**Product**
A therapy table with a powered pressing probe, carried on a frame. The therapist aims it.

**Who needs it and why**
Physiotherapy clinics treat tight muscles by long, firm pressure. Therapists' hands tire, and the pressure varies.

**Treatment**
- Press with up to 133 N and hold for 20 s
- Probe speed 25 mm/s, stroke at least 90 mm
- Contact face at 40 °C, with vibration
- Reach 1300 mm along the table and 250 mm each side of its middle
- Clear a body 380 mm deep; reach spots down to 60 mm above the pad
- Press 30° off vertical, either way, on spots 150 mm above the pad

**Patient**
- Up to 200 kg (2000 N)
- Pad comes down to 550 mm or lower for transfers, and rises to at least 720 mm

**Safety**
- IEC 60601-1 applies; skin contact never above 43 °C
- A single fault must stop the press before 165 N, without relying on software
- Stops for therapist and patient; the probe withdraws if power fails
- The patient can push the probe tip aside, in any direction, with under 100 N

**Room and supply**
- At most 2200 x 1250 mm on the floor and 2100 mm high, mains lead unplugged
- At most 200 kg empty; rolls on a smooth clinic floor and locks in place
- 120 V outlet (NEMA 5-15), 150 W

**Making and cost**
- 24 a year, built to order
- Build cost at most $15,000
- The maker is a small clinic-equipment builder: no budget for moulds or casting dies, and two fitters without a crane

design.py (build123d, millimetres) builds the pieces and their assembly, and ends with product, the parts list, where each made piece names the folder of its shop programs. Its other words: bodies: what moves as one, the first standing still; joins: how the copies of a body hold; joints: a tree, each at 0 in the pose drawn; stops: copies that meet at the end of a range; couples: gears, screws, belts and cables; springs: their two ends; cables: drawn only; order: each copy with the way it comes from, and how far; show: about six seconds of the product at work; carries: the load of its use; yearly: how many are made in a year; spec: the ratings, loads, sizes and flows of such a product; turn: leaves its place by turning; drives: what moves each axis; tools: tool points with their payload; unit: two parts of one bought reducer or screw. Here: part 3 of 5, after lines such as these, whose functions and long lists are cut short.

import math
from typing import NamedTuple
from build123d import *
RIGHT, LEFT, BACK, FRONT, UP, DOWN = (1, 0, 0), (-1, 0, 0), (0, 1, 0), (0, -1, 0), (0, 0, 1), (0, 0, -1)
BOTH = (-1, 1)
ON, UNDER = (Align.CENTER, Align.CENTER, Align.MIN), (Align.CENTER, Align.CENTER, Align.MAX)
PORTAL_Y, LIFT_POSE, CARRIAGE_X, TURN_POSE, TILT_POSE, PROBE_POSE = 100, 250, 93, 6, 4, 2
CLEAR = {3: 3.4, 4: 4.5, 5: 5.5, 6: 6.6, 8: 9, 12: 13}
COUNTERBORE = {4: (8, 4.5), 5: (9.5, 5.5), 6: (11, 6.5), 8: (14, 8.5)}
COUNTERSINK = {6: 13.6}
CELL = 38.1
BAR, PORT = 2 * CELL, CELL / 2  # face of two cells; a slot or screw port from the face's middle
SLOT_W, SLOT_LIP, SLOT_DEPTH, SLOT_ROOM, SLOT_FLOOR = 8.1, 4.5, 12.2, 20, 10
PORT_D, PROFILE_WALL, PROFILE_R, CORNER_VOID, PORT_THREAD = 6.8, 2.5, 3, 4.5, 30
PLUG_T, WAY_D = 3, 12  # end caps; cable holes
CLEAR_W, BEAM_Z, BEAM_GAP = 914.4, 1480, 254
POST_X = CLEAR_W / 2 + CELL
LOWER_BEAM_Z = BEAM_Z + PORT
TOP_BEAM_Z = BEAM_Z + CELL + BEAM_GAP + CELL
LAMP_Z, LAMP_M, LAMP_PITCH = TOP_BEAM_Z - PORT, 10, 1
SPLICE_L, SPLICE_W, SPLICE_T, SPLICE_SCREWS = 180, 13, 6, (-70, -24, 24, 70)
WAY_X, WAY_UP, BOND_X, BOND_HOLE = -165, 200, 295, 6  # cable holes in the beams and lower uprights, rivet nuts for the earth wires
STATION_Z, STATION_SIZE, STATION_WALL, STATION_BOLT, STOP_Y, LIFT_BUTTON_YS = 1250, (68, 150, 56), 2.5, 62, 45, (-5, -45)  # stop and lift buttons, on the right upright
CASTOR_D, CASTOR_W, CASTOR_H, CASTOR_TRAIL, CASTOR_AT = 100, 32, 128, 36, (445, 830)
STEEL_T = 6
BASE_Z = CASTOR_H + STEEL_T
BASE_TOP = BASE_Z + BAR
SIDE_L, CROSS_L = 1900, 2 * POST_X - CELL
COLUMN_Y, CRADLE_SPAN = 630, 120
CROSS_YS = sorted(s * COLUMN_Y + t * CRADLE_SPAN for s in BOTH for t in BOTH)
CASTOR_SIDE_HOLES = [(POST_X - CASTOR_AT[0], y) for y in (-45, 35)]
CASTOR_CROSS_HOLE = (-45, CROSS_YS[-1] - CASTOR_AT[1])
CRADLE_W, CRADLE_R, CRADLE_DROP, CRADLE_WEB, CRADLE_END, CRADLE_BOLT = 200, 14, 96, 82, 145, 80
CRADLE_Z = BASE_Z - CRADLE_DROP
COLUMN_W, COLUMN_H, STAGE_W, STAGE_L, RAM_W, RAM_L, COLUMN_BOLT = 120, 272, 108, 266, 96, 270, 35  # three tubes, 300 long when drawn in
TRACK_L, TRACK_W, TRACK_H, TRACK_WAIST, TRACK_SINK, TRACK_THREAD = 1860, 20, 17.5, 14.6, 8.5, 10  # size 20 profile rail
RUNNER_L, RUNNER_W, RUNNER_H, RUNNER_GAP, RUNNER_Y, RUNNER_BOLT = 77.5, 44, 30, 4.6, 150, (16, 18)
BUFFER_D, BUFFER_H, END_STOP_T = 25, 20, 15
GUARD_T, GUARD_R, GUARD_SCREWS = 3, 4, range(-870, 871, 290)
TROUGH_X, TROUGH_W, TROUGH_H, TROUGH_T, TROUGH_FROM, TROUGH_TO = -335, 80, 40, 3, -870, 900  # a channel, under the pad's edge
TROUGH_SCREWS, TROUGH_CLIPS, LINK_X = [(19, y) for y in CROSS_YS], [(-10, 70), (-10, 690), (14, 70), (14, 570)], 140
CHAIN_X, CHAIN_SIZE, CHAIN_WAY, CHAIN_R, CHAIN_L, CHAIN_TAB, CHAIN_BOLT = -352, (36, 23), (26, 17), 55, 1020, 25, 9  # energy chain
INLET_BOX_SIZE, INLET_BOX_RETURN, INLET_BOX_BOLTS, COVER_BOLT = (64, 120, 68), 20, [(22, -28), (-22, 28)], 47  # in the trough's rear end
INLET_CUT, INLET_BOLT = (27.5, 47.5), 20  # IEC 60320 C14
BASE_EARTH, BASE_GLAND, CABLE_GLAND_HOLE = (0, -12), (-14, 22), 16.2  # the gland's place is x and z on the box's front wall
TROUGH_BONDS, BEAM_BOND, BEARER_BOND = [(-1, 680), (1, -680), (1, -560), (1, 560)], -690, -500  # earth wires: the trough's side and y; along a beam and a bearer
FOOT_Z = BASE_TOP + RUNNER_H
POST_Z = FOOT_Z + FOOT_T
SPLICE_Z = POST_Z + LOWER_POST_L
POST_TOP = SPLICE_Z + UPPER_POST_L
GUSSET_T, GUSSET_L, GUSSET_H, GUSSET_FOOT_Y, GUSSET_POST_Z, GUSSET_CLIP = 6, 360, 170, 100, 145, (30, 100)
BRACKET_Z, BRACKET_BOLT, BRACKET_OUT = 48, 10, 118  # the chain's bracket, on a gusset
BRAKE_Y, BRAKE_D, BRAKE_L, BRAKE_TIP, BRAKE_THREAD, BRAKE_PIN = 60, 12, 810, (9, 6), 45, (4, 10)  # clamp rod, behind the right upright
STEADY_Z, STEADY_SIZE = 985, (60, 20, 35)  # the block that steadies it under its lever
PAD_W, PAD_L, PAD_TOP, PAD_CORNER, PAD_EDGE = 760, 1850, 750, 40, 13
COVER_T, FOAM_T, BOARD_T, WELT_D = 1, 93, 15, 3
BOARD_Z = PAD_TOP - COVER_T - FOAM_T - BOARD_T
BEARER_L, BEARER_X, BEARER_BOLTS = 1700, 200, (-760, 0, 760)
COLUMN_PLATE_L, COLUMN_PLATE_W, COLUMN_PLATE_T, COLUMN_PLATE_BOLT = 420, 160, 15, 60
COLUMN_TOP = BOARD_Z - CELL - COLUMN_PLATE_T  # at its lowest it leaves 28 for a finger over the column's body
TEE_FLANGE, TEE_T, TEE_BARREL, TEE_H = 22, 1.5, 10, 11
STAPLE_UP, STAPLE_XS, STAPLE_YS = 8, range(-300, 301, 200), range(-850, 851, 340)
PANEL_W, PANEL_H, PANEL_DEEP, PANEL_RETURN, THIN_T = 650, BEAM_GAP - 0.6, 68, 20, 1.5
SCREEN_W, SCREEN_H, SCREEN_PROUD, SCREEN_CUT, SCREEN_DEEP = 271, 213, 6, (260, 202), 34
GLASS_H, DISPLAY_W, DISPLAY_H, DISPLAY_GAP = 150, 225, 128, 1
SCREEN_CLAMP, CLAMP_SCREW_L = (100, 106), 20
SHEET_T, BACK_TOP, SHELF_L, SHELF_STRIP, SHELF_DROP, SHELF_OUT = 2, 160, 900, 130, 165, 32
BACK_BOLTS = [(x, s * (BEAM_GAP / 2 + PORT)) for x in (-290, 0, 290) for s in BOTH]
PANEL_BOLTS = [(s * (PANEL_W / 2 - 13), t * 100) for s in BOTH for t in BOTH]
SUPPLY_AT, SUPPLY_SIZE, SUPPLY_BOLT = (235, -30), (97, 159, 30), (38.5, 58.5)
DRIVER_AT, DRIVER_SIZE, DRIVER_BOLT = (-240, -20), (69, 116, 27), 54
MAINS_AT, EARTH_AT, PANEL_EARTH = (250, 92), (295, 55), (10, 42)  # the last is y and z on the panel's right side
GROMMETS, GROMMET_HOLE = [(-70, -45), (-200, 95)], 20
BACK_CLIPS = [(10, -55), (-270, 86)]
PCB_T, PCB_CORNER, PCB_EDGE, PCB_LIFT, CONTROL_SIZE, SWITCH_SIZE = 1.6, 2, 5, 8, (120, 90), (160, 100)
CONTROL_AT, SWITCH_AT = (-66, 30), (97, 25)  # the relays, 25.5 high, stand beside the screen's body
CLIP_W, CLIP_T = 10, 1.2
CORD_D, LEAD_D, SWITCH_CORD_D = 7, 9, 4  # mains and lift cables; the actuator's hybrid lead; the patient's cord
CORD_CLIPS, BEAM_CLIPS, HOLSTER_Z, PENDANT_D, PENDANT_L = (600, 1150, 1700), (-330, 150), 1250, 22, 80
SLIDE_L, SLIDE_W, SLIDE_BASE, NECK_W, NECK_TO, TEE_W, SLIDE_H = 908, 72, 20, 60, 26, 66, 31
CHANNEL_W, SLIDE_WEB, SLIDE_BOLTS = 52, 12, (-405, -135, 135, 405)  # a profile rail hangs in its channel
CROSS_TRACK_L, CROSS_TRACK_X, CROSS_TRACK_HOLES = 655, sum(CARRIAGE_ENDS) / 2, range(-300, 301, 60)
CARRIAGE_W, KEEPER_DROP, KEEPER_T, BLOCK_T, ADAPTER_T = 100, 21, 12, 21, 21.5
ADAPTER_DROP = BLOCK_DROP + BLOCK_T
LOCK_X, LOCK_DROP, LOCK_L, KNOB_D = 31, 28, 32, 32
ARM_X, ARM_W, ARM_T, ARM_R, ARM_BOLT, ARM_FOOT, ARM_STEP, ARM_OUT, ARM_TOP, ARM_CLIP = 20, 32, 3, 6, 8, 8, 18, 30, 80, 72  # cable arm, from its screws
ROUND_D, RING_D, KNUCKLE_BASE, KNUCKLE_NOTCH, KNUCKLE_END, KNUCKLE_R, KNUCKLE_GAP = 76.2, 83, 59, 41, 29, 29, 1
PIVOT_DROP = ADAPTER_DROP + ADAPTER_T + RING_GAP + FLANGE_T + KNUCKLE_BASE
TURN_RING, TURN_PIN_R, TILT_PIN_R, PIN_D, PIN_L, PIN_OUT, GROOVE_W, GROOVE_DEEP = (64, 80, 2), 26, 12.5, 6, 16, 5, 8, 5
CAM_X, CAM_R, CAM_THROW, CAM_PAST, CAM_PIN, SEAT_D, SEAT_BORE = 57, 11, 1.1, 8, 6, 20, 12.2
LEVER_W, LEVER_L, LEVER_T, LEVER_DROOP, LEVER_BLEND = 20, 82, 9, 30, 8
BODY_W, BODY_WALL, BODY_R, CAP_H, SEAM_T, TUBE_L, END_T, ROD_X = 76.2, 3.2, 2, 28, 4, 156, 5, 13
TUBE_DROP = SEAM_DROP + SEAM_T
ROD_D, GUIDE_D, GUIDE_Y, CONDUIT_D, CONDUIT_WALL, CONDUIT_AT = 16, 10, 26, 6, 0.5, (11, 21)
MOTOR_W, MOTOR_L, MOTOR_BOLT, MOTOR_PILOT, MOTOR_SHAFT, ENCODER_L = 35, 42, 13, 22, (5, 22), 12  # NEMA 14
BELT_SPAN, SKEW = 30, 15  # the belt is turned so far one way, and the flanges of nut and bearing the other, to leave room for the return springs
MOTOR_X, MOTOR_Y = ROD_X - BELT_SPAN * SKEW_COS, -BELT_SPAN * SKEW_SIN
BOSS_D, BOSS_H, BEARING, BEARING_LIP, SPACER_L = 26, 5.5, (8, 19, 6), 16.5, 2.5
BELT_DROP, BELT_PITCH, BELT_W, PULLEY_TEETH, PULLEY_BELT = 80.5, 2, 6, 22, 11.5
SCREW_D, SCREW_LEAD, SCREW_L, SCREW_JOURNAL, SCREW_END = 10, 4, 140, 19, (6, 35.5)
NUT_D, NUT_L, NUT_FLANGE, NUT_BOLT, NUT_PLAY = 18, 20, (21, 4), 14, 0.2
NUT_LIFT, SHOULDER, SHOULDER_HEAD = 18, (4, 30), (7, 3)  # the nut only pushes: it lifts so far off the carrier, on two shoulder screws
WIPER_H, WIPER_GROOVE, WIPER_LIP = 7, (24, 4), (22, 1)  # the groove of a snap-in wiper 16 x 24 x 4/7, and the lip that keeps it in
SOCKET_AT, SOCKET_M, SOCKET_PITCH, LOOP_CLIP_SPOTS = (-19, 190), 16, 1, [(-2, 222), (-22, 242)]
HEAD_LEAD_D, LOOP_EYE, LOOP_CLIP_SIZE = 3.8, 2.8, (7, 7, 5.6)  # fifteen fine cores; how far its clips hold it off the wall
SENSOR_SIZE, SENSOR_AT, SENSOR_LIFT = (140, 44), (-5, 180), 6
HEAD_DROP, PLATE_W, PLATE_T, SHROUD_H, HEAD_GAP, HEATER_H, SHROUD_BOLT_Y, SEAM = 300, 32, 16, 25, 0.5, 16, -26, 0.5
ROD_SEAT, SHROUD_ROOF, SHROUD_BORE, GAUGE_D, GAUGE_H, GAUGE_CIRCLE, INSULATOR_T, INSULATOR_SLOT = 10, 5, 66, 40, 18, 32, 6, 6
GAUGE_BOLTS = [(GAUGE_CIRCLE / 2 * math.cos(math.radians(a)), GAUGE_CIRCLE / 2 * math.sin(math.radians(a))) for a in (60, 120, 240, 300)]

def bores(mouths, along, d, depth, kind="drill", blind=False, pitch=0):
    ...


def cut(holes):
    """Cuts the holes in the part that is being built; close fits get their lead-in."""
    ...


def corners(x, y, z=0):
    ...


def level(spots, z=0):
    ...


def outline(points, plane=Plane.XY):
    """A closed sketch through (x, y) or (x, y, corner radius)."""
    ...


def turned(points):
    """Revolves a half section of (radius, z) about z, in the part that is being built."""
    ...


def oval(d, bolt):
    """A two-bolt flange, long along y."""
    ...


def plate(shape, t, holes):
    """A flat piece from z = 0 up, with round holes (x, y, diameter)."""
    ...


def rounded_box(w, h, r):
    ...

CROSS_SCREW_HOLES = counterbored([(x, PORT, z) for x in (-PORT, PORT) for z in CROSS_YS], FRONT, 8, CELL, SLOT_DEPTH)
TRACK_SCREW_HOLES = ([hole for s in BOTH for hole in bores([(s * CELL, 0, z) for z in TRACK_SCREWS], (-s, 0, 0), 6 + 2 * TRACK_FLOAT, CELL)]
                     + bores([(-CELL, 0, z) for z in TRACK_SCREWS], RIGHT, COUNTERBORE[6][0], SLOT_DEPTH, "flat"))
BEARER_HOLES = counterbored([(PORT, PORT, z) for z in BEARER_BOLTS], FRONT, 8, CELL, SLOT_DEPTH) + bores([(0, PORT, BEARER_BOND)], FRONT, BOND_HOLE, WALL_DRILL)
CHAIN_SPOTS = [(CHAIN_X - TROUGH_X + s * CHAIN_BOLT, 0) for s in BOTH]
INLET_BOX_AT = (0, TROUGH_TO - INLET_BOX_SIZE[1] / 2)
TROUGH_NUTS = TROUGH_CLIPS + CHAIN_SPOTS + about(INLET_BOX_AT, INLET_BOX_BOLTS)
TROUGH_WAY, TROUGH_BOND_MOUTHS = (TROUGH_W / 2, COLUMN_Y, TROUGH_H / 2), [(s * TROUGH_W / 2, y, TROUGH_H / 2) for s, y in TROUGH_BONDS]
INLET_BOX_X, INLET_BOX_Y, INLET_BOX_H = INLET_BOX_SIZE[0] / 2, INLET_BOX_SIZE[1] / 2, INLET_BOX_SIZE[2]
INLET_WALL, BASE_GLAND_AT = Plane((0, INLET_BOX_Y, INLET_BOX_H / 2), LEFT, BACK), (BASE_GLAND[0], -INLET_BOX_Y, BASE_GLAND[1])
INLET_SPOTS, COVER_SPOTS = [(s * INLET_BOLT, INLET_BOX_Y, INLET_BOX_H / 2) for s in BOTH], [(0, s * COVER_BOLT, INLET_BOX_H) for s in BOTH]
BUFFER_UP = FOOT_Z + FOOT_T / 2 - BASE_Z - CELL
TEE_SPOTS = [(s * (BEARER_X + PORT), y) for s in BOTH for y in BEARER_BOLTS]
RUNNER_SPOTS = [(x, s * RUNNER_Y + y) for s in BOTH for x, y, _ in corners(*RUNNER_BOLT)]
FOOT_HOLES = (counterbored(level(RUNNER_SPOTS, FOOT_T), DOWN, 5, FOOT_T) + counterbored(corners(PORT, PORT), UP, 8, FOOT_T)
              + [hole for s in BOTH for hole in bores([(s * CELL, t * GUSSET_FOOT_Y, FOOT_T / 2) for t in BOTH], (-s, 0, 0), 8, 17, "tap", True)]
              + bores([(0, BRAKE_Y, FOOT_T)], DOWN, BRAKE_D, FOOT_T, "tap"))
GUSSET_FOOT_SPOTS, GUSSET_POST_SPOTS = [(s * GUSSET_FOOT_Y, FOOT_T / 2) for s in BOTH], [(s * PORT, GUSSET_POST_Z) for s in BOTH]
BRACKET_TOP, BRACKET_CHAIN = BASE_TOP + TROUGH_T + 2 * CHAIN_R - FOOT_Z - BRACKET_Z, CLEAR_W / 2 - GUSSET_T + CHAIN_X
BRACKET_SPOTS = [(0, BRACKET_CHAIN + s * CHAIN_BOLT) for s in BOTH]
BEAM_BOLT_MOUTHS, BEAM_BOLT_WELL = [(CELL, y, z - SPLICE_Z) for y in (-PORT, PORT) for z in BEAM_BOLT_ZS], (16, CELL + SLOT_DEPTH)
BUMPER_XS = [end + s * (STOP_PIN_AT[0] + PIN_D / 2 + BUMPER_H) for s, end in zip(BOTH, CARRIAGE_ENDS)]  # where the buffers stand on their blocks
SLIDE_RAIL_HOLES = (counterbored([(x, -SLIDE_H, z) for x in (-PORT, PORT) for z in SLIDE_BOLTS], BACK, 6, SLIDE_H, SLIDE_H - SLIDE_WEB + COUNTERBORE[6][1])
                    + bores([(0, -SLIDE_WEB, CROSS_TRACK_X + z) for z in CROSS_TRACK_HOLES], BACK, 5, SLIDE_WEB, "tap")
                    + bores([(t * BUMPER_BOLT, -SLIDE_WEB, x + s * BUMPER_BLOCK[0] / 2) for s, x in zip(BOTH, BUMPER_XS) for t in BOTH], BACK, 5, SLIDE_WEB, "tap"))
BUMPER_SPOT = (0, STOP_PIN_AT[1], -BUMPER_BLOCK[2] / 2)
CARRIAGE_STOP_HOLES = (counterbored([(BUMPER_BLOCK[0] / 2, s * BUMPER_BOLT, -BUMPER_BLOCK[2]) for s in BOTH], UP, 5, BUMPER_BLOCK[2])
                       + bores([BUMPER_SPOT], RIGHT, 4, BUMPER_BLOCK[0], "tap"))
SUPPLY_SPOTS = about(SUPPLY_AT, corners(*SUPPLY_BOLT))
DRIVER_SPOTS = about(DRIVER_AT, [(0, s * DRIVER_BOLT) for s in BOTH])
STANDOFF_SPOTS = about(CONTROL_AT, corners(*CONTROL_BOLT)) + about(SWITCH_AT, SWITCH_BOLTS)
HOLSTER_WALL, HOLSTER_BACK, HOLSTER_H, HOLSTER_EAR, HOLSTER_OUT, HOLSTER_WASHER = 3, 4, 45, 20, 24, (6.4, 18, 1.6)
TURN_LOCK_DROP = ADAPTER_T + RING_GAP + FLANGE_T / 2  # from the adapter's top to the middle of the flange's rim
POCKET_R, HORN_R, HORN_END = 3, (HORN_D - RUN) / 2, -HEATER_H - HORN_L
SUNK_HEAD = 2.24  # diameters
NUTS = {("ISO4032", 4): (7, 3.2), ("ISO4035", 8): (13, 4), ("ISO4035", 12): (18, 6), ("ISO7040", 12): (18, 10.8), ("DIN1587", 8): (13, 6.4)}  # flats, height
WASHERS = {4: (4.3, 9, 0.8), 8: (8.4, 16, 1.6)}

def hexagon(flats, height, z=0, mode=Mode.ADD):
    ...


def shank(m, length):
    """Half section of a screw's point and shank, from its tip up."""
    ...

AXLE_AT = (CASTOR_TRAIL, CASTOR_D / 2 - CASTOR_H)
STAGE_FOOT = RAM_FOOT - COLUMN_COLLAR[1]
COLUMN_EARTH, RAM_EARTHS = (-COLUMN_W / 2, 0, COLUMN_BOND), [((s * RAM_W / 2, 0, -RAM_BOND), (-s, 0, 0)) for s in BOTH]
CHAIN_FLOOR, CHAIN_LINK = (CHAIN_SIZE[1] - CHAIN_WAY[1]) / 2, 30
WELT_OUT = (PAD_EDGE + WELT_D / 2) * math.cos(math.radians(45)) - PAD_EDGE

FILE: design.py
def make_hole_plug():
    hole = WAY_D / 2
    with BuildPart() as plug:
        turned([(0, 0), (hole - 1.2, 0), (hole - 1.2, -7), (hole - 0.5, -7), (hole + 0.4, -PROFILE_WALL), (hole, -PROFILE_WALL), (hole, 0), (7.75, 0), (7.75, 1.2, 0.8), (0, 1.2)])
    return plug.part


def make_loop_clip():
    """It sticks on at z = 0; the lead runs along y."""
    with BuildPart() as clip:
        Box(*LOOP_CLIP_SIZE, align=ON)
        cut(bores([(0, LOOP_CLIP_SIZE[1] / 2, LOOP_EYE)], FRONT, HEAD_LEAD_D, LOOP_CLIP_SIZE[1]))
    return clip.part


RIVET_HEAD, RIVET_L, RIVET_THREAD, RIVET_NECK = (9, 1), 10, 4.5, 4.7


def make_rivet_nut():
    """M4, with its head on z = 0."""
    d, t = RIVET_HEAD
    with BuildPart() as nut:
        turned([(2, -RIVET_L), (BOND_HOLE / 2, -RIVET_L), (BOND_HOLE / 2, 0), (d / 2, 0), (d / 2, t), (RIVET_NECK / 2, t), (RIVET_NECK / 2, RIVET_THREAD - RIVET_L), (2, RIVET_THREAD - RIVET_L)])
    return nut.part


TERMINAL_T, TERMINAL_END = 0.75, (17, 0, 2.15)


def make_ring_terminal():
    with BuildPart() as terminal:
        with BuildSketch():
            Circle(4)
            Rectangle(9, 3, align=(Align.MIN, Align.CENTER))
            Circle(2.15, mode=Mode.SUBTRACT)
        extrude(amount=TERMINAL_T)
        with Locations(Plane(TERMINAL_END, z_dir=LEFT)):
            Cylinder(TERMINAL_END[2], 10, align=ON)
    return terminal.part


SCREEN_BODY, GLASS_T, SCREEN_SOCKET = (SCREEN_CUT[0] - 1, SCREEN_CUT[1] - 1), 1.5, (22, 85)
CLAMP_SIZE, CLAMP_DROP = (12, 18, 8), THIN_T + CLAMP_SCREW_L - 1.5

def make_touchscreen():
    """Its bezel lies on the panel at z = 0."""
    w, length, t = CLAMP_SIZE
    with BuildPart() as screen:
        extrude(outline(rounded_box(SCREEN_W, SCREEN_H, 6)), SCREEN_PROUD, dir=UP)
        fillet(screen.edges().group_by(Axis.Z)[-1], 1)
        extrude(outline(rounded_box(*SCREEN_BODY, 3)), SCREEN_DEEP, dir=DOWN)
        with Locations((0, 0, SCREEN_PROUD)):
            Box(SCREEN_W, GLASS_H, GLASS_T, align=UNDER, mode=Mode.SUBTRACT)
        with Locations(*corners(SCREEN_CLAMP[0], SCREEN_CLAMP[1] + 5 - length / 2, -CLAMP_DROP)):
            Box(w, length, t, align=ON, mode=Mode.SUBTRACT)
    return screen.part


def make_touch_glass():
    with BuildPart() as glass:
        Box(SCREEN_W, GLASS_H, GLASS_T, align=UNDER)
        Box(DISPLAY_W + 2 * DISPLAY_GAP, DISPLAY_H + 2 * DISPLAY_GAP, GLASS_T, align=UNDER, mode=Mode.SUBTRACT)
    return glass.part


def make_display():
    with BuildPart() as display:
        Box(DISPLAY_W, DISPLAY_H, GLASS_T, align=UNDER)
    return display.part


def make_screen_clamp():
    """Hooks into the screen's case; its screw, on the z axis, bears on the panel."""
    with BuildPart() as clamp:
        with Locations((0, 5, 0)):
            Box(*CLAMP_SIZE, align=(Align.CENTER, Align.MAX, Align.MIN))
        Cylinder(2, CLAMP_SIZE[2], align=ON, mode=Mode.SUBTRACT)
    return clamp.part


SUPPLY_STEP, SUPPLY_THREAD = 17, 4
SUPPLY_TERMINALS = {name: (40.75 - 9.5 * k, (SUPPLY_SIZE[1] - SUPPLY_STEP) / 2, 17) for k, name in enumerate(("live", "neutral", "earth", "0 V", "0 V spare", "24 V", "24 V spare"))}


def make_supply():
    w, length, height = SUPPLY_SIZE
    with BuildPart() as supply:
        Box(w, length, 3.5, align=ON)
        with Locations((0, -SUPPLY_STEP / 2, 0)):
            Box(w, length - SUPPLY_STEP, height, align=ON)
        with Locations(*SUPPLY_TERMINALS.values()):
            Box(8, SUPPLY_STEP, 15, align=UNDER)
        with Locations(*[(x, -SUPPLY_STEP / 2, height) for x in range(-36, 37, 12)]):
            Box(4, 120, 1, align=UNDER, mode=Mode.SUBTRACT)
        cut(bores(corners(*SUPPLY_BOLT), UP, 3, SUPPLY_THREAD))
    return supply.part


DRIVER_FLANGE = 3
DRIVER_PLUGS = {name: (DRIVER_SIZE[0] / 2, y, 14) for name, y in (("power", 34), ("steps", 12), ("encoder", -12), ("motor", -34))}


def make_driver():
    w, length, height = DRIVER_SIZE
    with BuildPart() as driver:
        Box(w, length, DRIVER_FLANGE, align=ON)
        with Locations((-5, 0, 0)):
            Box(w - 10, 2 * DRIVER_BOLT - 12, height, align=ON)
        with Locations(*DRIVER_PLUGS.values()):
            Box(10, 20, 12, align=(Align.MAX, Align.CENTER, Align.CENTER))
        cut(bores([(0, s * DRIVER_BOLT, 0) for s in BOTH], UP, CLEAR[4], DRIVER_FLANGE))
    return driver.part


INLET_T, INLET_DEEP, INLET_Y, INLET_WELL, CONNECTOR_L = 3, 24, -13.5, 17, 48
INLET_TABS = {name: (x, INLET_Y + y, -INLET_DEEP - 8) for name, x, y in (("live", -7, 27), ("neutral", 7, 27), ("earth", 0, 0))}
C14 = [(-12, -8, 1), (12, -8, 1), (12, 3, 1), (7, 8, 1), (-7, 8, 1), (-12, 3, 1)]  # IEC 60320 C13 and C14


def make_inlet():
    """Socket, fuse drawer and switch; its flange lies on the plate at z = 0."""
    w, height = INLET_CUT
    with BuildPart() as inlet:
        with BuildSketch():
            RectangleRounded(w + 3.5, height + 4, 2)
            SlotOverall(2 * INLET_BOLT + 10, 10)
        extrude(amount=INLET_T)
        extrude(outline(rounded_box(w - 0.4, height - 0.4, 1.5)), INLET_DEEP, dir=DOWN)
        extrude(Pos(0, INLET_Y, INLET_T) * outline(C14), INLET_WELL, dir=DOWN, mode=Mode.SUBTRACT)
        extrude(outline([(8, INLET_T), (20, INLET_T), (20, INLET_T + 3.5), (8, INLET_T + 1)], Plane.YZ), 9, both=True)
        with Locations((0, 0.5, INLET_T)):
            Box(22, 7, 0.8, align=ON)
        with Locations(*INLET_TABS.values()):
            Box(4.8, 0.8, 8, align=ON)
        cut(bores([(s * INLET_BOLT, 0, 0) for s in BOTH], UP, CLEAR[3], INLET_T))
    return inlet.part


CABLE_GLAND_M, CABLE_GLAND_PITCH, CABLE_GLAND_THREAD, CABLE_GLAND_NUT = 16, 1.5, 8, (22, 5)


def make_cable_gland():
    """Its hexagon lies on the wall at z = 0; body, seal and dome nut are drawn as one."""
    with BuildPart() as gland:
        turned([(0, -CABLE_GLAND_THREAD), (CABLE_GLAND_M / 2, -CABLE_GLAND_THREAD), (CABLE_GLAND_M / 2, 23, 3.5), (0, 23)])
        hexagon(19, 5.5)
        hexagon(19, 9, 9)
        cut(bores([(0, 0, 23)], DOWN, CORD_D, 23 + CABLE_GLAND_THREAD))
    return gland.part


def make_gland_nut():
    with BuildPart() as nut:
        hexagon(*CABLE_GLAND_NUT)
        cut(bores([(0, 0, 0)], UP, CABLE_GLAND_M, CABLE_GLAND_NUT[1]))
    return nut.part


def make_cord_connector():
    with BuildPart() as connector:
        extrude(outline(C14), INLET_WELL, dir=DOWN)
        extrude(outline(rounded_box(26, 17, 4)), CONNECTOR_L - 18, dir=UP)
        Cone(8, 4.5, CONNECTOR_L, align=ON)
    return connector.part


PLUG_SIZE, PLUG_L = (26, 27, 26), 46  # NEMA 5-15P


def make_mains_plug():
    with BuildPart() as plug:
        extrude(outline(rounded_box(*PLUG_SIZE[:2], 6)), PLUG_SIZE[2], dir=UP)
        Cone(9, 4.5, PLUG_L, align=ON)
        with Locations(*[(s * 6.35, 5.2, 0) for s in BOTH]):
            Box(1.52, 6.35, 17.5, align=UNDER)
        with Locations((0, -6.7, 0)):
            Cylinder(4.75 / 2, 20.6, align=UNDER)
    return plug.part


STOP_D, STOP_THREAD, STOP_DEEP = 22, 13, 47


def make_stop_button():
    with BuildPart() as button:
        turned([(0, -STOP_THREAD), (STOP_D / 2, -STOP_THREAD), (STOP_D / 2, 0), (14.75, 0), (14.75, 11, 2), (9, 11), (9, 20), (20, 20), (20, 39, 9), (0, 39)])
    return button.part


def make_stop_contacts():
    """The fixing ring with two contact blocks behind it."""
    with BuildPart() as contacts:
        with Locations((0, 0, -SHEET_T)):
            Cylinder(14.5, STOP_THREAD, align=UNDER)
            Cylinder(STOP_D / 2, STOP_THREAD - SHEET_T + 1, align=UNDER, mode=Mode.SUBTRACT)
        with Locations((0, 0, -STOP_DEEP)):
            Box(20, 38, STOP_DEEP - STOP_THREAD - SHEET_T, align=ON)
    return contacts.part


STATION_DEEP, STATION_BOSS, STATION_WAY, STATION_THREAD, STOP_HOLE = STATION_SIZE[2] - SHEET_T, (28, 69), 20, 8, 22.3
STATION_PLAN, STATION_SPOTS = rounded_box(*STATION_SIZE[:2], 6), [(-s * PORT, s * STATION_BOLT) for s in BOTH]


def make_station_box():
    """Open toward +z; the cable comes in through its back."""
    w, length, _ = STATION_SIZE
    with BuildPart() as box:
        extrude(outline(STATION_PLAN), STATION_DEEP, dir=UP)
        extrude(outline(rounded_box(w - 2 * STATION_WALL, length - 2 * STATION_WALL, 3.5), Plane.XY.offset(STATION_WALL)), STATION_DEEP, dir=UP, mode=Mode.SUBTRACT)
        with Locations(*corners(*STATION_BOSS)):
            Cylinder(4.5, STATION_DEEP, align=ON)
        cut(bores(corners(*STATION_BOSS, STATION_DEEP), DOWN, 3, STATION_THREAD) + bores(level(STATION_SPOTS), UP, CLEAR[5], STATION_WALL) + bores([(0, 0, 0)], UP, STATION_WAY, STATION_WALL))
    return box.part


def make_station_lid():
    return plate(outline(STATION_PLAN), SHEET_T, [(0, y, STOP_HOLE) for y in (STOP_Y, *LIFT_BUTTON_YS)] + [(x, y, CLEAR[3]) for x, y, _ in corners(*STATION_BOSS)])


def make_lift_button():
    """With its fixing ring and contact block; its bezel lies on the lid at z = 0."""
    r = STOP_D / 2
    with BuildPart() as button:
        turned([(0, -32), (r, -32), (r, -10), (14.5, -10), (14.5, -SHEET_T), (r, -SHEET_T), (r, 0), (14.5, 0), (14.5, 11, 2), (r, 11), (r, 10), (0, 10)])
    return button.part


def make_patient_switch():
    with BuildPart() as switch:
        turned([(0, 0), (PENDANT_D / 2, 0, 3), (PENDANT_D / 2, PENDANT_L, 2), (7, PENDANT_L), (7, PENDANT_L + 7, 3), (0, PENDANT_L + 7)])
    return switch.part


LAMP_D, LAMP_PROUD, LAMP_BARREL = 14, 13, 16


def make_lamp():
    with BuildPart() as lamp:
        turned([*shank(LAMP_M, LAMP_BARREL), (LAMP_M / 2, 0), (LAMP_D / 2, 0), (LAMP_D / 2, LAMP_PROUD, 5), (0, LAMP_PROUD)])
    return lamp.part


LOCK_TIP, KNOB_H, KNOB_THREAD = (2.9, 1.4), 29, 9


def make_lock_screw():
    """M6; its tip, at the origin, bears on the rail."""
    d, out = LOCK_TIP  # the brass tip is drawn as one with the steel
    with BuildPart() as screw:
        turned([(0, 0), (d / 2, 0), (d / 2, out), (2.4, out), (3, out + 0.6), (3, LOCK_L), (0, LOCK_L)])
        hexagon(3, -3.5, LOCK_L, Mode.SUBTRACT)
    return screw.part


def make_ball_knob():
    with BuildPart() as knob:
        with Locations((0, 0, KNOB_H - KNOB_D / 2)):
            Sphere(KNOB_D / 2)
        Cylinder(KNOB_D, KNOB_D, align=UNDER, mode=Mode.SUBTRACT)
        Cylinder(3, KNOB_THREAD, align=ON, mode=Mode.SUBTRACT)
    return knob.part


GRIP_L, GRIP_WALL = 55, 2


def make_lever_grip():
    """Along x, over the cam lever's handle."""
    end = LEVER_L + LEVER_T / 2
    with BuildPart() as grip:
        extrude(outline(rounded_box(LEVER_T + 2 * GRIP_WALL, LEVER_W + 2 * GRIP_WALL, 4), Plane.YZ.offset(end + GRIP_WALL)), GRIP_L, dir=LEFT)
        fillet(grip.edges().group_by(Axis.X)[-1], GRIP_WALL)
        with Locations((end, 0, 0)):
            Box(GRIP_L, LEVER_T, LEVER_W, align=(Align.MAX, Align.CENTER, Align.CENTER), mode=Mode.SUBTRACT)
    return grip.part


def make_flanged_bush(bore, outside, length, flange, t):
    """The flange's underside lies on z = 0."""
    with BuildPart() as bush:
        turned([(bore / 2, t - length), (outside / 2 - 0.3, t - length), (outside / 2, t - length + 0.6), (outside / 2, 0), (flange / 2, 0), (flange / 2, t), (bore / 2, t)])
    return bush.part


def make_hard_pin(length=PIN_L):
    """The end that goes in first lies on z = 0."""
    r = PIN_D / 2
    with BuildPart() as pin:
        turned([(0, 0), (r - 0.3, 0), (r, 1.2), (r, length, 0.5), (0, length)])
    return pin.part


TILT_SPRING, TURN_SPRING, TURN_WASHER = (10.2, 20, 0.9), (12.2, 25, 0.7), (13, 37, 3)  # bore, outside, thickness


def make_disc_spring(bore, outside, t, height):
    """As fitted, on its outer edge."""
    with BuildPart() as disc:
        turned([(bore / 2, height - t), (outside / 2, 0), (outside / 2, t), (bore / 2, height)])
    return disc.part


MOTOR_THREAD, SHAFT_FLAT, ENCODER_D = 4.5, 0.5, 30


def make_motor():
    """Its face lies on z = 0; the encoder is under its rear cap."""
    with BuildPart() as motor:
        extrude(outline(rounded_box(MOTOR_W, MOTOR_W, 4)), MOTOR_L, dir=DOWN)
        Cylinder(MOTOR_PILOT / 2, 2, align=ON)
        Cylinder(ENCODER_D / 2, MOTOR_L + ENCODER_L, align=UNDER)
        cut(bores(corners(MOTOR_BOLT, MOTOR_BOLT), DOWN, 3, MOTOR_THREAD) + bores([(0, 0, 2)], DOWN, MOTOR_SHAFT[0] + 0.05, MOTOR_L + 2)
            + bores([(0, 0, -6)], DOWN, 20.4, MOTOR_L - 12))
    return motor.part


def flat(d, z, length):
    """The flat for a pulley's set screw, toward +x."""
    with Locations((d / 2 - SHAFT_FLAT, 0, z)):
        Box(d, d, length, align=(Align.MIN, Align.CENTER, Align.MAX), mode=Mode.SUBTRACT)


def make_motor_rotor():
    d, length = MOTOR_SHAFT
    with BuildPart() as rotor:
        turned([(0, 1 - MOTOR_L), (d / 2, 1 - MOTOR_L), (d / 2, 6.05 - MOTOR_L), (10, 6.05 - MOTOR_L), (10, -6.05), (d / 2, -6.05), (d / 2, length), (0, length)])
        flat(d, length, 18)
    return rotor.part


PULLEY_D, PULLEY_HUB, PULLEY_L, PULLEY_FLANGE, TOOTH_H, PITCH_LINE, BELT_BACK = 18, 7, 16, 1, 0.75, 0.25, 0.38  # GT2
PULLEY_R = PULLEY_TEETH * BELT_PITCH / (2 * math.pi)


def make_pulley(bore):
    """Its hub's end lies on z = 0, its set screw along x."""
    tip, low, high = PULLEY_R - PITCH_LINE, PULLEY_HUB + PULLEY_FLANGE, PULLEY_L - PULLEY_FLANGE
    with BuildPart() as pulley:
        turned([(bore / 2, 0), (PULLEY_D / 2, 0), (PULLEY_D / 2, low), (tip, low), (tip, high), (PULLEY_D / 2, high), (PULLEY_D / 2, PULLEY_L), (bore / 2, PULLEY_L)])
        with BuildSketch(Plane.XY.offset(low)):
            with PolarLocations(tip - TOOTH_H + 0.6, PULLEY_TEETH):
                Circle(0.6)
        extrude(amount=high - low, mode=Mode.SUBTRACT)
        cut(bores([(PULLEY_D / 2, 0, PULLEY_HUB / 2)], LEFT, 3, PULLEY_D / 2))
    return pulley.part


def make_belt():
    """About the middle between its pulleys; the teeth of its free runs are drawn."""
    with BuildPart() as belt:
        with BuildSketch():
            SlotCenterToCenter(BELT_SPAN, 2 * (PULLEY_R + BELT_BACK))
            SlotCenterToCenter(BELT_SPAN, 2 * (PULLEY_R - PITCH_LINE), mode=Mode.SUBTRACT)
            with GridLocations(BELT_PITCH, 2 * (PULLEY_R - PITCH_LINE - TOOTH_H + 0.55), BELT_SPAN // BELT_PITCH - 4, 2):
                Circle(0.55)
        extrude(amount=BELT_W / 2, both=True)
    return belt.part


LOCK_THREAD = 5


def make_ball_screw():
    """Its shoulder lies on z = 0; above it are the journal, M8 x 1 and the pulley's seat."""
    end_d, end = SCREW_END
    with BuildPart() as screw:
        turned([*shank(SCREW_D, SCREW_L), (SCREW_D / 2, 0), (BEARING[0] / 2, 0), (BEARING[0] / 2, SCREW_JOURNAL), (end_d / 2, SCREW_JOURNAL), (end_d / 2, end), (0, end)])
        flat(end_d, end, PULLEY_HUB)
    return screw.part


NUT_MOUTHS = [(0, s * NUT_BOLT, 0) for s in BOTH]


def make_ball_nut():
    """Its flange's underside lies on z = 0."""
    across, t = NUT_FLANGE
    with BuildPart() as nut:
        extrude(oval(across, NUT_BOLT), t, dir=UP)
        Cylinder(NUT_D / 2, NUT_L, align=UNDER)
        cut(bores([(0, 0, t)], DOWN, SCREW_D + 0.1, t + NUT_L) + bores(NUT_MOUTHS, UP, 3, t))
    return nut.part


def make_shoulder_screw():
    """Its shoulder ends on z = 0."""
    (d, length), (head, height) = SHOULDER, SHOULDER_HEAD
    with BuildPart() as screw:
        turned([*shank(3, NUT_FLANGE[1]), (1.5, 0), (d / 2, 0), (d / 2, length), (head / 2, length), (head / 2, length + height), (0, length + height)])
        hexagon(2, -height / 2, length + height, Mode.SUBTRACT)
    return screw.part


RACE_D, SPACER_D = (13.4, 13.5), 11  # where a bearing's rings meet


def make_wiper():
    """Its back lies on z = 0."""
    (outside, seat), r, neck = WIPER_GROOVE, ROD_D / 2, WIPER_LIP[0] / 2 - 0.2
    with BuildPart() as wiper:
        turned([(r, -WIPER_H), (r + 1, -WIPER_H), (neck, -seat - WIPER_LIP[1]), (neck, -seat), (outside / 2, -seat), (outside / 2, 0), (r + 1, 0), (r, 1 - WIPER_H)])
    return wiper.part


def make_board_spacer():
    with BuildPart() as spacer:
        hexagon(5.5, SENSOR_LIFT)
        cut(bores([(0, 0, 0)], UP, 3, SENSOR_LIFT))
    return spacer.part


SOCKET_IN, SOCKET_FLANGE, SOCKET_OUT, ELBOW_AT, LEAD_PLUG_L = 7, 3, 11, 25, 36


def make_socket():
    with BuildPart() as socket:
        hexagon(18, SOCKET_FLANGE)
        Cylinder(SOCKET_M / 2, SOCKET_IN, align=UNDER)
        Cylinder(SOCKET_M / 2, SOCKET_OUT, align=ON)
    return socket.part


def make_lead_plug():
    """An elbow, whose cord grip points along x."""
    with BuildPart() as plug:
        turned([(SOCKET_M / 2, SOCKET_FLANGE), (9.5, SOCKET_FLANGE), (9.5, 16), (8.5, 16), (8.5, ELBOW_AT + 8.5, 2), (0, ELBOW_AT + 8.5), (0, SOCKET_OUT + 1), (SOCKET_M / 2, SOCKET_OUT + 1)])
        with Locations(Plane((0, 0, ELBOW_AT), z_dir=RIGHT)):
            Cone(7.5, 6, LEAD_PLUG_L, align=ON)
    return plug.part


GAUGE_THREAD = 7


def make_load_cell():
    """Two flanges with the gauged web between them."""
    r, waist = GAUGE_D / 2, GAUGE_D / 2 - 1.5
    with BuildPart() as cell:
        turned([(0, -GAUGE_H), (r, -GAUGE_H), (r, 1 + GAUGE_THREAD - GAUGE_H), (waist, 1 + GAUGE_THREAD - GAUGE_H), (waist, -GAUGE_THREAD - 1), (r, -GAUGE_THREAD - 1), (r, 0), (0, 0)])
        cut(bores(level(GAUGE_BOLTS), DOWN, 4, GAUGE_THREAD) + bores(level(GAUGE_BOLTS, -GAUGE_H), UP, 4, GAUGE_THREAD))
    return cell.part


def make_capsule(w, length, deep):
    """A potted part that lies in a pocket, from z = 0 down."""
    with BuildPart() as capsule:
        extrude(outline(rounded_box(w, length, POCKET_R)), deep, dir=DOWN)
    return capsule.part


def make_head_plug(size):
    """A plug in its socket, from z = 0 down; drawn as one."""
    with BuildPart() as plug:
        Box(*size, align=UNDER)
    return plug.part


def make_cartridge(d, length):
    with BuildPart() as cartridge:
        Cylinder(d / 2, length, align=UNDER)
    return cartridge.part


# ================================================================ Places

def facing(at, way, x=None):
    """A place whose z points along a direction."""
    return Plane(at, x_dir=x, z_dir=way).location


def spots(points, way=UP, x=None):
    return [facing(at, way, x) for at in points]


def lifted(places, z):
    """The same places, moved along their own z."""
    return [place * Pos(0, 0, z) for place in places]


def slot_nuts(faces):
    return lifted(faces, -SLOT_LIP)


def within(frames, places):
    return [frame * place for frame in frames for place in places]


def seats(holes):
    """Where the heads bear in a piece's counterbores."""
    return [facing(Vector(hole.at) + Vector(hole.along) * hole.depth, -Vector(hole.along)) for hole in holes if (hole.d, hole.kind) in [(d, "flat") for d, _ in COUNTERBORE.values()]]


def sunk(points, m):
    return lifted(spots(points), (SUNK_HEAD * m - COUNTERSINK[m]) / 2)


def set_screw(tip, way, length):
    return facing(Vector(tip) + Vector(way) * length, way)


HERE, ABOUT_FACE = Pos(0, 0, 0), Rot(0, 0, 180)
SIDES = [ABOUT_FACE, HERE]  # left or front, then right or back
PORTAL = Pos(0, PORTAL_Y, 0)
BOX = PORTAL * facing((0, CELL, BEAM_Z + CELL + BEAM_GAP / 2), FRONT, RIGHT)
CARRIAGE = Pos(CARRIAGE_X, PORTAL_Y, BEAM_Z)
TURN = CARRIAGE * Pos(0, 0, -PIVOT_DROP) * Rot(0, 0, TURN_POSE)
TILT = TURN * Rot(TILT_POSE, 0, 0)
SCREW = TILT * Pos(ROD_X, 0, 0)
MOTOR = TILT * Pos(MOTOR_X, MOTOR_Y, -TUBE_DROP)
RAM = SCREW * Pos(0, 0, -PROBE_POSE)
HEAD = RAM * Pos(0, 0, -HEAD_DROP)
STAGE_Z = CRADLE_Z + STAGE_FOOT + LIFT_POSE / 2
BRAKE = PORTAL * Pos(POST_X, BRAKE_Y, BASE_TOP + TRACK_H)
TURN_LOCK = CARRIAGE * facing((0, RING_D / 2, -ADAPTER_DROP - TURN_LOCK_DROP), BACK, LEFT) * Rot(0, 0, 20)
LOCK = CARRIAGE * facing((LOCK_X, -TEE_W / 2, -LOCK_DROP), FRONT)
LEVER = TURN * facing((CAM_X, 0, 0), BACK, RIGHT) * Rot(0, 0, LEVER_DROOP)

# ---- Base
SIDE_BEAMS = within(SIDES, [facing((POST_X, 0, BASE_Z + CELL), BACK, UP)])
CASTORS = spots(corners(*CASTOR_AT, CASTOR_H), UP, BACK)
CASTOR_SIDE_FACES = [facing((s * (CASTOR_AT[0] + x), t * (CASTOR_AT[1] + y), BASE_Z), DOWN, BACK) for s in BOTH for t in BOTH for x, y in CASTOR_SIDE_HOLES]
CASTOR_CROSS_FACES = spots(corners(CASTOR_AT[0] + CASTOR_CROSS_HOLE[0], CROSS_YS[-1], BASE_Z), DOWN, RIGHT)
CRADLES = [Pos(0, s * COLUMN_Y, CRADLE_Z) for s in BOTH]
CRADLE_FACES = within(CRADLES, spots(corners(CRADLE_BOLT, CRADLE_SPAN, CRADLE_DROP), DOWN, RIGHT))
TRACKS = [Pos(s * POST_X, 0, BASE_TOP) for s in BOTH]
END_STOPS = [facing((s * POST_X, t * SIDE_L / 2, BASE_Z + CELL), (0, t, 0), (-t, 0, 0)) for s in BOTH for t in BOTH]
GUARDS = within(SIDES, [Pos(POST_X + PORT, 0, BASE_TOP - PORT)])
GUARD_FACES = within(GUARDS, spots([(0, y, 0) for y in GUARD_SCREWS], RIGHT, BACK))
TROUGH, CHAIN = Pos(TROUGH_X, 0, BASE_TOP), Pos(CHAIN_X, 0, BASE_TOP + TROUGH_T)
TROUGH_FACES = within([TROUGH], spots(level(TROUGH_SCREWS), UP, RIGHT))
TROUGH_CLIPS_AT = within([TROUGH], spots(level(TROUGH_CLIPS, TROUGH_T), UP, RIGHT))
LINK_CLIPS = spots([(LINK_X, y, BASE_TOP) for y in CROSS_YS[1:3]], UP, RIGHT)
PLUG_AT = facing((TROUGH_X, SIDE_L / 2 + 350, PLUG_SIZE[1] / 2), FRONT, RIGHT)
BASE_PLACES = {
    "Side beam": SIDE_BEAMS,
    "Cross member": spots([(0, y, BASE_Z + CELL) for y in CROSS_YS], RIGHT, UP),
    "Cross member screw": within(SIDE_BEAMS, seats(CROSS_SCREW_HOLES)),
    "Travel stop": END_STOPS,
    "Travel stop screw": within(END_STOPS, spots([(0, s * PORT, END_STOP_T) for s in BOTH])),
    "Castor plate": [facing((s * CASTOR_AT[0], t * CASTOR_AT[1], CASTOR_H + STEEL_T * (s != t)), (0, 0, s * t), (s, 0, 0)) for s in BOTH for t in BOTH],
    "Castor plate screw": lifted(CASTOR_SIDE_FACES + CASTOR_CROSS_FACES, STEEL_T),
    "Side beam slot nut": slot_nuts(CASTOR_SIDE_FACES),
    "Cross member slot nut": slot_nuts(CASTOR_CROSS_FACES + CRADLE_FACES),
    "Castor fork": CASTORS,
    "Castor wheel": within(CASTORS, [facing((AXLE_AT[0], 0, AXLE_AT[1]), BACK)]),
    "Castor nut": lifted(CASTORS, STEEL_T),
    "Column cradle": CRADLES,
    "Cradle screw": lifted(CRADLE_FACES, STEEL_T),
    "Column body": CRADLES,
    "Column foot screw": within(CRADLES, spots(corners(COLUMN_BOLT, COLUMN_BOLT, -STEEL_T), DOWN)),
    "Track": TRACKS,
    "Track screw": within(SIDE_BEAMS, seats(TRACK_SCREW_HOLES)),
    "Travel buffer": within(END_STOPS, [facing((0, BUFFER_UP, 0), DOWN)]),
    "Rail guard": GUARDS,
    "Guard screw": lifted(GUARD_FACES, GUARD_T),
    "Guard slot nut": slot_nuts(GUARD_FACES),
    "Cable trough": [TROUGH],
    "Trough screw": lifted(TROUGH_FACES, TROUGH_T),
    "Trough slot nut": slot_nuts(TROUGH_FACES),
    "Trough clinch nut": within([TROUGH], spots(level(TROUGH_NUTS), DOWN)),
    "Trough grommet": [TROUGH * facing(TROUGH_WAY, RIGHT)],
    "Chain end": [CHAIN],
    "Chain screw": within([TROUGH], spots(level(CHAIN_SPOTS, TROUGH_T + CHAIN_FLOOR))),
    "Cord clip": [*TROUGH_CLIPS_AT, *LINK_CLIPS],
    "Clip screw": lifted(TROUGH_CLIPS_AT, 2 * CLIP_T),
    "Long clip screw": lifted(LINK_CLIPS, 2 * CLIP_T),
    "Clip slot nut": slot_nuts(LINK_CLIPS),
    "Mains plug": [PLUG_AT],
}

# ---- Table
COLUMN_TOPS = [Pos(0, s * COLUMN_Y, COLUMN_TOP) for s in BOTH]
BEARERS = within(SIDES, [facing((BEARER_X, 0, BOARD_Z - PORT), BACK, RIGHT)])
BEARER_FACES = within(COLUMN_TOPS, spots(corners(BEARER_X - PORT, COLUMN_PLATE_BOLT, COLUMN_PLATE_T), DOWN, BACK))
TABLE_PLACES = {
    "Column ram": COLUMN_TOPS,
    "Column plate": COLUMN_TOPS,
    "Column head screw": within(COLUMN_TOPS, spots(corners(COLUMN_BOLT, COLUMN_BOLT, COLUMN_PLATE_T))),
    "Table bearer": BEARERS,
    "Bearer screw": lifted(BEARER_FACES, COLUMN_PLATE_T),
    "Bearer slot nut": slot_nuts(BEARER_FACES),
    "Flat end cap": within(BEARERS, [facing((0, 0, s * BEARER_L / 2), (0, 0, s), RIGHT) for s in BOTH]),
    "Table screw": within(BEARERS, seats(BEARER_HOLES)),
    "Tee nut": spots(level(TEE_SPOTS, BOARD_Z + BOARD_T - TEE_T)),
    "Table board": [Pos(0, 0, BOARD_Z)],
    "Table foam": [Pos(0, 0, BOARD_Z + BOARD_T)],
    "Table cover": [Pos(0, 0, BOARD_Z)],
    "Welt": [Pos(0, 0, PAD_TOP + WELT_OUT)],
    "Staple": within(SIDES, spots([(PAD_W / 2, y, BOARD_Z + STAPLE_UP) for y in STAPLE_YS], RIGHT, BACK) + spots([(x, PAD_L / 2, BOARD_Z + STAPLE_UP) for x in STAPLE_XS], BACK, RIGHT)),
}

# ---- Portal
POSTS = within([PORTAL], within(SIDES, [Pos(POST_X, 0, 0)]))
FEET = lifted(POSTS, FOOT_Z)
GUSSETS = within(FEET, within(SIDES, [facing((CELL, 0, 0), RIGHT, BACK)]))
GUSSET_FACES = within(GUSSETS, spots(level(GUSSET_POST_SPOTS), UP, BACK))
GUSSET_CLIP_AT = GUSSETS[0] * facing((*GUSSET_CLIP, GUSSET_T), UP, BACK)
BRACKET = GUSSETS[0] * facing((0, BRACKET_Z, GUSSET_T), BACK, LEFT)
STEADY = POSTS[1] * facing((0, CELL, STEADY_Z), BACK, RIGHT)
STEADY_FACES = within([STEADY], spots([(s * PORT, 0, 0) for s in BOTH], UP, FRONT))
STATION = POSTS[1] * facing((0, -CELL, STATION_Z), FRONT, RIGHT)
STATION_FACES, LID = within([STATION], spots(level(STATION_SPOTS), UP, BACK)), STATION * Pos(0, 0, STATION_SIZE[2])
SPLICES = within(POSTS, within(SIDES, spots([(x, CELL - SLOT_LIP, SPLICE_Z) for x in (-PORT, PORT)], BACK, UP)))
SPLICE_OUT = 10 + SLOT_LIP - SLOT_DEPTH  # the set screws' tips bear on the slot's floor
LOWER_BEAM, TOP_BEAM, SLIDE_RAIL = within([PORTAL], spots([(0, 0, z) for z in (LOWER_BEAM_Z, TOP_BEAM_Z, BEAM_Z)], RIGHT, BACK))
LAMPS = within(POSTS, [facing((CELL, 0, LAMP_Z), RIGHT)])
POST_CLIPS = within([PORTAL], spots([(PORT - POST_X, CELL, z) for z in CORD_CLIPS], BACK, RIGHT))
TOP_CLIPS = within([PORTAL], spots([(x, CELL, TOP_BEAM_Z + PORT) for x in BEAM_CLIPS], BACK, UP))
SWITCH_POST_CLIP = PORTAL * facing((-PORT - POST_X, CELL, CORD_CLIPS[-1] - 60), BACK, LEFT)
SLOT_CLIPS = [*POST_CLIPS, SWITCH_POST_CLIP, *TOP_CLIPS]
CROSS_TRACK = PORTAL * facing((CROSS_TRACK_X, 0, BEAM_Z - SLIDE_WEB), DOWN, BACK)
CARRIAGE_STOPS = [PORTAL * Pos(x, 0, BEAM_Z - SLIDE_WEB) * side for x, side in zip(BUMPER_XS, SIDES)]

HOLSTER = PORTAL * Pos(-POST_X - PORT, CELL, HOLSTER_Z)
PENDANT = HOLSTER * Pos(0, HOLSTER_OUT, HOLSTER_WALL - HOLSTER_EAR - HOLSTER_H)
BONDS = [PORTAL * facing((BOND_X, 0, z), way, LEFT) for z, way in ((BEAM_Z + CELL, UP), (TOP_BEAM_Z - CELL, DOWN))]
BOND_TAGS = lifted(BONDS, RIVET_HEAD[1])
PORTAL_PLACES = {
    "Runner": within(lifted(POSTS, BASE_TOP), [Pos(0, s * RUNNER_Y, 0) for s in BOTH]),
    "Foot": FEET,
    "Runner screw": within(FEET, seats(FOOT_HOLES)[:len(RUNNER_SPOTS)]),
    "Foot screw": within(FEET, seats(FOOT_HOLES)[len(RUNNER_SPOTS):]),
    "Lower upright": lifted(POSTS, POST_Z),
    "Gusset": GUSSETS,
    "Gusset foot screw": within(GUSSETS, spots(level(GUSSET_FOOT_SPOTS, GUSSET_T))),
    "Gusset post screw": lifted(GUSSET_FACES, GUSSET_T),
    "Gusset slot nut": slot_nuts(GUSSET_FACES),
    "Chain bracket": [BRACKET],
    "Chain end": [CHAIN * Pos(0, PORTAL_Y, 2 * CHAIN_R)],
    "Bracket screw": within([BRACKET], spots([(s * BRACKET_BOLT, ARM_T, 0) for s in BOTH], BACK)),
    "Bracket clinch nut": within([BRACKET], spots(level(BRACKET_SPOTS, BRACKET_TOP - ARM_T), DOWN)),
    "Chain screw": within([BRACKET], spots(level(BRACKET_SPOTS, BRACKET_TOP + CHAIN_FLOOR))),
    "Rod steady": [STEADY],
    "Steady screw": lifted(STEADY_FACES, STEADY_SIZE[2]),
    "Steady slot nut": slot_nuts(STEADY_FACES),
    "Station box": [STATION],
    "Station screw": lifted(STATION_FACES, STATION_WALL),
    "Station slot nut": slot_nuts(STATION_FACES),
    "Station lid": lifted([LID], -SHEET_T),
    "Lid screw": within([LID], spots(corners(*STATION_BOSS))),
    "Lift button": [LID * Pos(0, y, 0) for y in LIFT_BUTTON_YS],
    "Stop button": [LID * Pos(0, STOP_Y, 0)],
    "Stop contacts": [LID * Pos(0, STOP_Y, 0)],
    "Hole plug": [POSTS[0] * facing((0, -CELL, STATION_Z), FRONT)],
    "Splice bar": SPLICES,
    "Lower splice screw": within(SPLICES, spots([(x, 0, SPLICE_OUT) for x in SPLICE_SCREWS if x < 0])),
    "Upper splice screw": within(SPLICES, spots([(x, 0, SPLICE_OUT) for x in SPLICE_SCREWS if x > 0])),
    "Upper upright": lifted(POSTS, SPLICE_Z),
    "Square end cap": lifted(POSTS, POST_TOP),
    "Lower beam": [LOWER_BEAM],
    "Top beam": [TOP_BEAM],
    "Beam screw": within(lifted(POSTS, SPLICE_Z), lifted(spots(BEAM_BOLT_MOUTHS, RIGHT), -BEAM_BOLT_WELL[1])),
    "Slide rail": [SLIDE_RAIL],
    "Rail screw": within([SLIDE_RAIL], seats(SLIDE_RAIL_HOLES)),
    "Rail slot nut": slot_nuts(within([PORTAL], spots([(x, y, BEAM_Z) for x in SLIDE_BOLTS for y in (-PORT, PORT)], DOWN, RIGHT))),
    "Cross track": [CROSS_TRACK],
    "Cross track screw": within([CROSS_TRACK], spots([(0, y, TRACK_H - TRACK_SINK) for y in CROSS_TRACK_HOLES])),
    "Carriage stop": CARRIAGE_STOPS,
    "Carriage stop screw": within(CARRIAGE_STOPS, seats(CARRIAGE_STOP_HOLES)),
    "Carriage buffer": within(CARRIAGE_STOPS, [facing(BUMPER_SPOT, LEFT)]),
    "Lamp": LAMPS,
    "Profile grommet": [*within(lifted(POSTS, POST_Z), [facing((-CELL, 0, WAY_UP), LEFT)]), *within([LOWER_BEAM], spots([(0, PORT, s * WAY_X) for s in BOTH], BACK)),
                        TOP_BEAM * facing((0, -CELL, WAY_X), FRONT), STATION, *within(POSTS, spots([(-CELL, 0, z) for z in (LOWER_BEAM_Z, LAMP_Z)], LEFT))],
    "Cord clip": [GUSSET_CLIP_AT, *POST_CLIPS, *TOP_CLIPS],
    "Switch clip": [SWITCH_POST_CLIP],
    "Clip screw": lifted([GUSSET_CLIP_AT], 2 * CLIP_T),
    "Long clip screw": lifted(SLOT_CLIPS, 2 * CLIP_T),
    "Clip slot nut": slot_nuts(within(SLOT_CLIPS, [facing((0, 0, 0), UP, BACK)])),
    "Holster": [HOLSTER],
    "Holster washer": [HOLSTER * facing((0, HOLSTER_BACK, 0), BACK)],
    "Holster screw": [HOLSTER * facing((0, HOLSTER_BACK + HOLSTER_WASHER[2], 0), BACK)],
    "Holster slot nut": slot_nuts([HOLSTER * facing((0, 0, 0), BACK, UP)]),
    "Patient switch": [PENDANT],
    "Rivet nut": BONDS,
    "Ring terminal": BOND_TAGS,
    "Bond screw": lifted(BOND_TAGS, TERMINAL_T),
}

# ---- Control box, in its own coordinates
BOX_FACES = spots(level(BACK_BOLTS), DOWN, RIGHT)
SCREEN = Pos(0, 0, PANEL_DEEP)
SCREEN_CLAMPS = within(SIDES, [Pos(s * SCREEN_CLAMP[0], SCREEN_CLAMP[1], PANEL_DEEP - CLAMP_DROP) for s in BOTH])
BOX_GLAND = facing((*MAINS_AT, -SHEET_T), DOWN)
LEAD_CLIP, SWITCH_CLIP = spots(level(BACK_CLIPS, -SHEET_T), DOWN, FRONT)
# The mains cable's earth core lies lowest on the stud, under a nut of its own; above it are those to supply, screen panel, top beam and lower beam.
FIRST_NUT_TOP = TERMINAL_T + WASHERS[4][2] + NUTS["ISO4032", 4][1]
EARTH_TAGS = [Pos(*EARTH_AT) * Rot(0, 0, 90)] + [Pos(*EARTH_AT, FIRST_NUT_TOP + k * TERMINAL_T) * Rot(0, 0, turn) for k, turn in enumerate((165, 120, 75, 275))]
PANEL_TAG = facing((PANEL_W / 2 - THIN_T, *PANEL_EARTH), LEFT, BACK)
EARTH_WASHERS = lifted([EARTH_TAGS[0], EARTH_TAGS[-1], PANEL_TAG], TERMINAL_T)
BOX_PLACES = {
    "Back plate": [HERE],
    "Box screw": lifted(BOX_FACES, SHEET_T),
    "Box slot nut": slot_nuts(BOX_FACES),
    "Screen panel": [HERE],
    "Panel clinch nut": spots(level(PANEL_BOLTS, THIN_T)),
    "Panel screw": spots(level(PANEL_BOLTS, -SHEET_T), DOWN),
    "Touchscreen": [SCREEN],
    "Touch glass": lifted([SCREEN], SCREEN_PROUD),
    "Display": lifted([SCREEN], SCREEN_PROUD),
    "Screen clamp": SCREEN_CLAMPS,
    "Screen screw": within(SCREEN_CLAMPS, [facing((0, 0, CLAMP_DROP - THIN_T - CLAMP_SCREW_L), DOWN)]),
    "Power supply": [Pos(*SUPPLY_AT)],
    "Supply screw": spots(level(SUPPLY_SPOTS, -SHEET_T), DOWN),
    "Motor driver": [Pos(*DRIVER_AT)],
    "Driver screw": spots(level(DRIVER_SPOTS, DRIVER_FLANGE)),
    "Plate clinch nut": spots(level(DRIVER_SPOTS, -SHEET_T), DOWN) + spots(level(BACK_CLIPS)),
    "Cable gland": [BOX_GLAND],
    "Gland nut": [Pos(*MAINS_AT)],
    "Board standoff": spots(level(STANDOFF_SPOTS, -SHEET_T)),
    "Controller board": [Pos(*CONTROL_AT, PCB_LIFT)],
    "Switching board": [Pos(*SWITCH_AT, PCB_LIFT)],
    "Board screw": spots(level(STANDOFF_SPOTS, PCB_LIFT + PCB_T)),
    "Earth stud": [Pos(*EARTH_AT, -SHEET_T)],
    "Panel earth stud": lifted([PANEL_TAG], -THIN_T),
    "Ring terminal": [*EARTH_TAGS, PANEL_TAG],
    "Earth washer": EARTH_WASHERS,
    "Earth nut": lifted(EARTH_WASHERS, WASHERS[4][2]),
    "Grommet": spots(level(GROMMETS)),
    "Lead clip": [LEAD_CLIP],
    "Switch clip": [SWITCH_CLIP],
    "Clip screw": lifted([LEAD_CLIP, SWITCH_CLIP], 2 * CLIP_T),
}

# ---- Inlet box, in its own coordinates. The inlet's earth wire lies lowest on the trough's stud; above it are those to portal and cover.
INLET_BOX, INLET, INLET_GLAND = TROUGH * Pos(*INLET_BOX_AT, TROUGH_T), INLET_WALL.location, facing(BASE_GLAND_AT, FRONT)
CONNECTOR = INLET * Pos(0, INLET_Y, INLET_T)
BASE_TAGS = [Pos(*BASE_EARTH, SHEET_T) * Rot(0, 0, 90)] + [Pos(*BASE_EARTH, SHEET_T + FIRST_NUT_TOP + k * TERMINAL_T) * Rot(0, 0, turn) for k, turn in enumerate((140, 45))]
COVER_TAG = facing((0, 0, INLET_BOX_H), DOWN, FRONT)
BASE_WASHERS = lifted([BASE_TAGS[0], BASE_TAGS[-1], COVER_TAG], TERMINAL_T)
INLET_PLACES = {
    "Inlet box": [HERE],
    "Inlet box screw": spots(level(INLET_BOX_BOLTS, SHEET_T)),
    "Inlet cover": [HERE],
    "Cover screw": lifted(spots(COVER_SPOTS), SHEET_T),
    "Cover clinch nut": lifted(spots(COVER_SPOTS, DOWN), SHEET_T),
    "Mains inlet": [INLET],
    "Inlet screw": lifted(spots(INLET_SPOTS, BACK), INLET_T),
    "Inlet clinch nut": lifted(spots(INLET_SPOTS, FRONT), SHEET_T),
    "Cord connector": [CONNECTOR],
    "Cable gland": [INLET_GLAND],
    "Gland nut": [INLET_GLAND * facing((0, 0, -SHEET_T), DOWN)],
    "Earth stud": [Pos(*BASE_EARTH, -TROUGH_T)],
    "Panel earth stud": lifted([COVER_TAG], -SHEET_T),
    "Ring terminal": [*BASE_TAGS, COVER_TAG],
    "Earth washer": BASE_WASHERS,
    "Earth nut": lifted(BASE_WASHERS, WASHERS[4][2]),
}

# ---- Earth wires from the trough to both side beams and both columns, and from the columns' rams to the table's bearers
TROUGH_BONDS_AT = [TROUGH * facing(at, (s, 0, 0), (0, y, 0)) for at, (s, y) in zip(TROUGH_BOND_MOUTHS, TROUGH_BONDS)]
BEAM_BONDS, BEARER_BONDS = within(SIDE_BEAMS, [facing((0, -PORT, BEAM_BOND), FRONT, DOWN)]), within(BEARERS, [facing((0, PORT, BEARER_BOND), BACK, LEFT)])
TROUGH_TAGS, BEAM_TAGS, BEARER_TAGS = (lifted(nuts, RIVET_HEAD[1]) for nuts in (TROUGH_BONDS_AT, BEAM_BONDS, BEARER_BONDS))
COLUMN_TAGS, RAM_TAGS = within(CRADLES, [facing(COLUMN_EARTH, LEFT, BACK)]), within(SIDES, [COLUMN_TOPS[0] * facing(RAM_EARTHS[1][0], RIGHT, BACK)])
BASE_BOND_PLACES, TABLE_BOND_PLACES = ({"Rivet nut": nuts, "Ring terminal": tags + on_columns, "Bond screw": lifted(tags, TERMINAL_T), "Column earth screw": lifted(on_columns, TERMINAL_T)}
                                       for nuts, tags, on_columns in ((TROUGH_BONDS_AT + BEAM_BONDS, TROUGH_TAGS + BEAM_TAGS, COLUMN_TAGS), (BEARER_BONDS, BEARER_TAGS, RAM_TAGS)))

# ---- Carriage
KEEPERS = lifted(SIDES, -KEEPER_DROP)
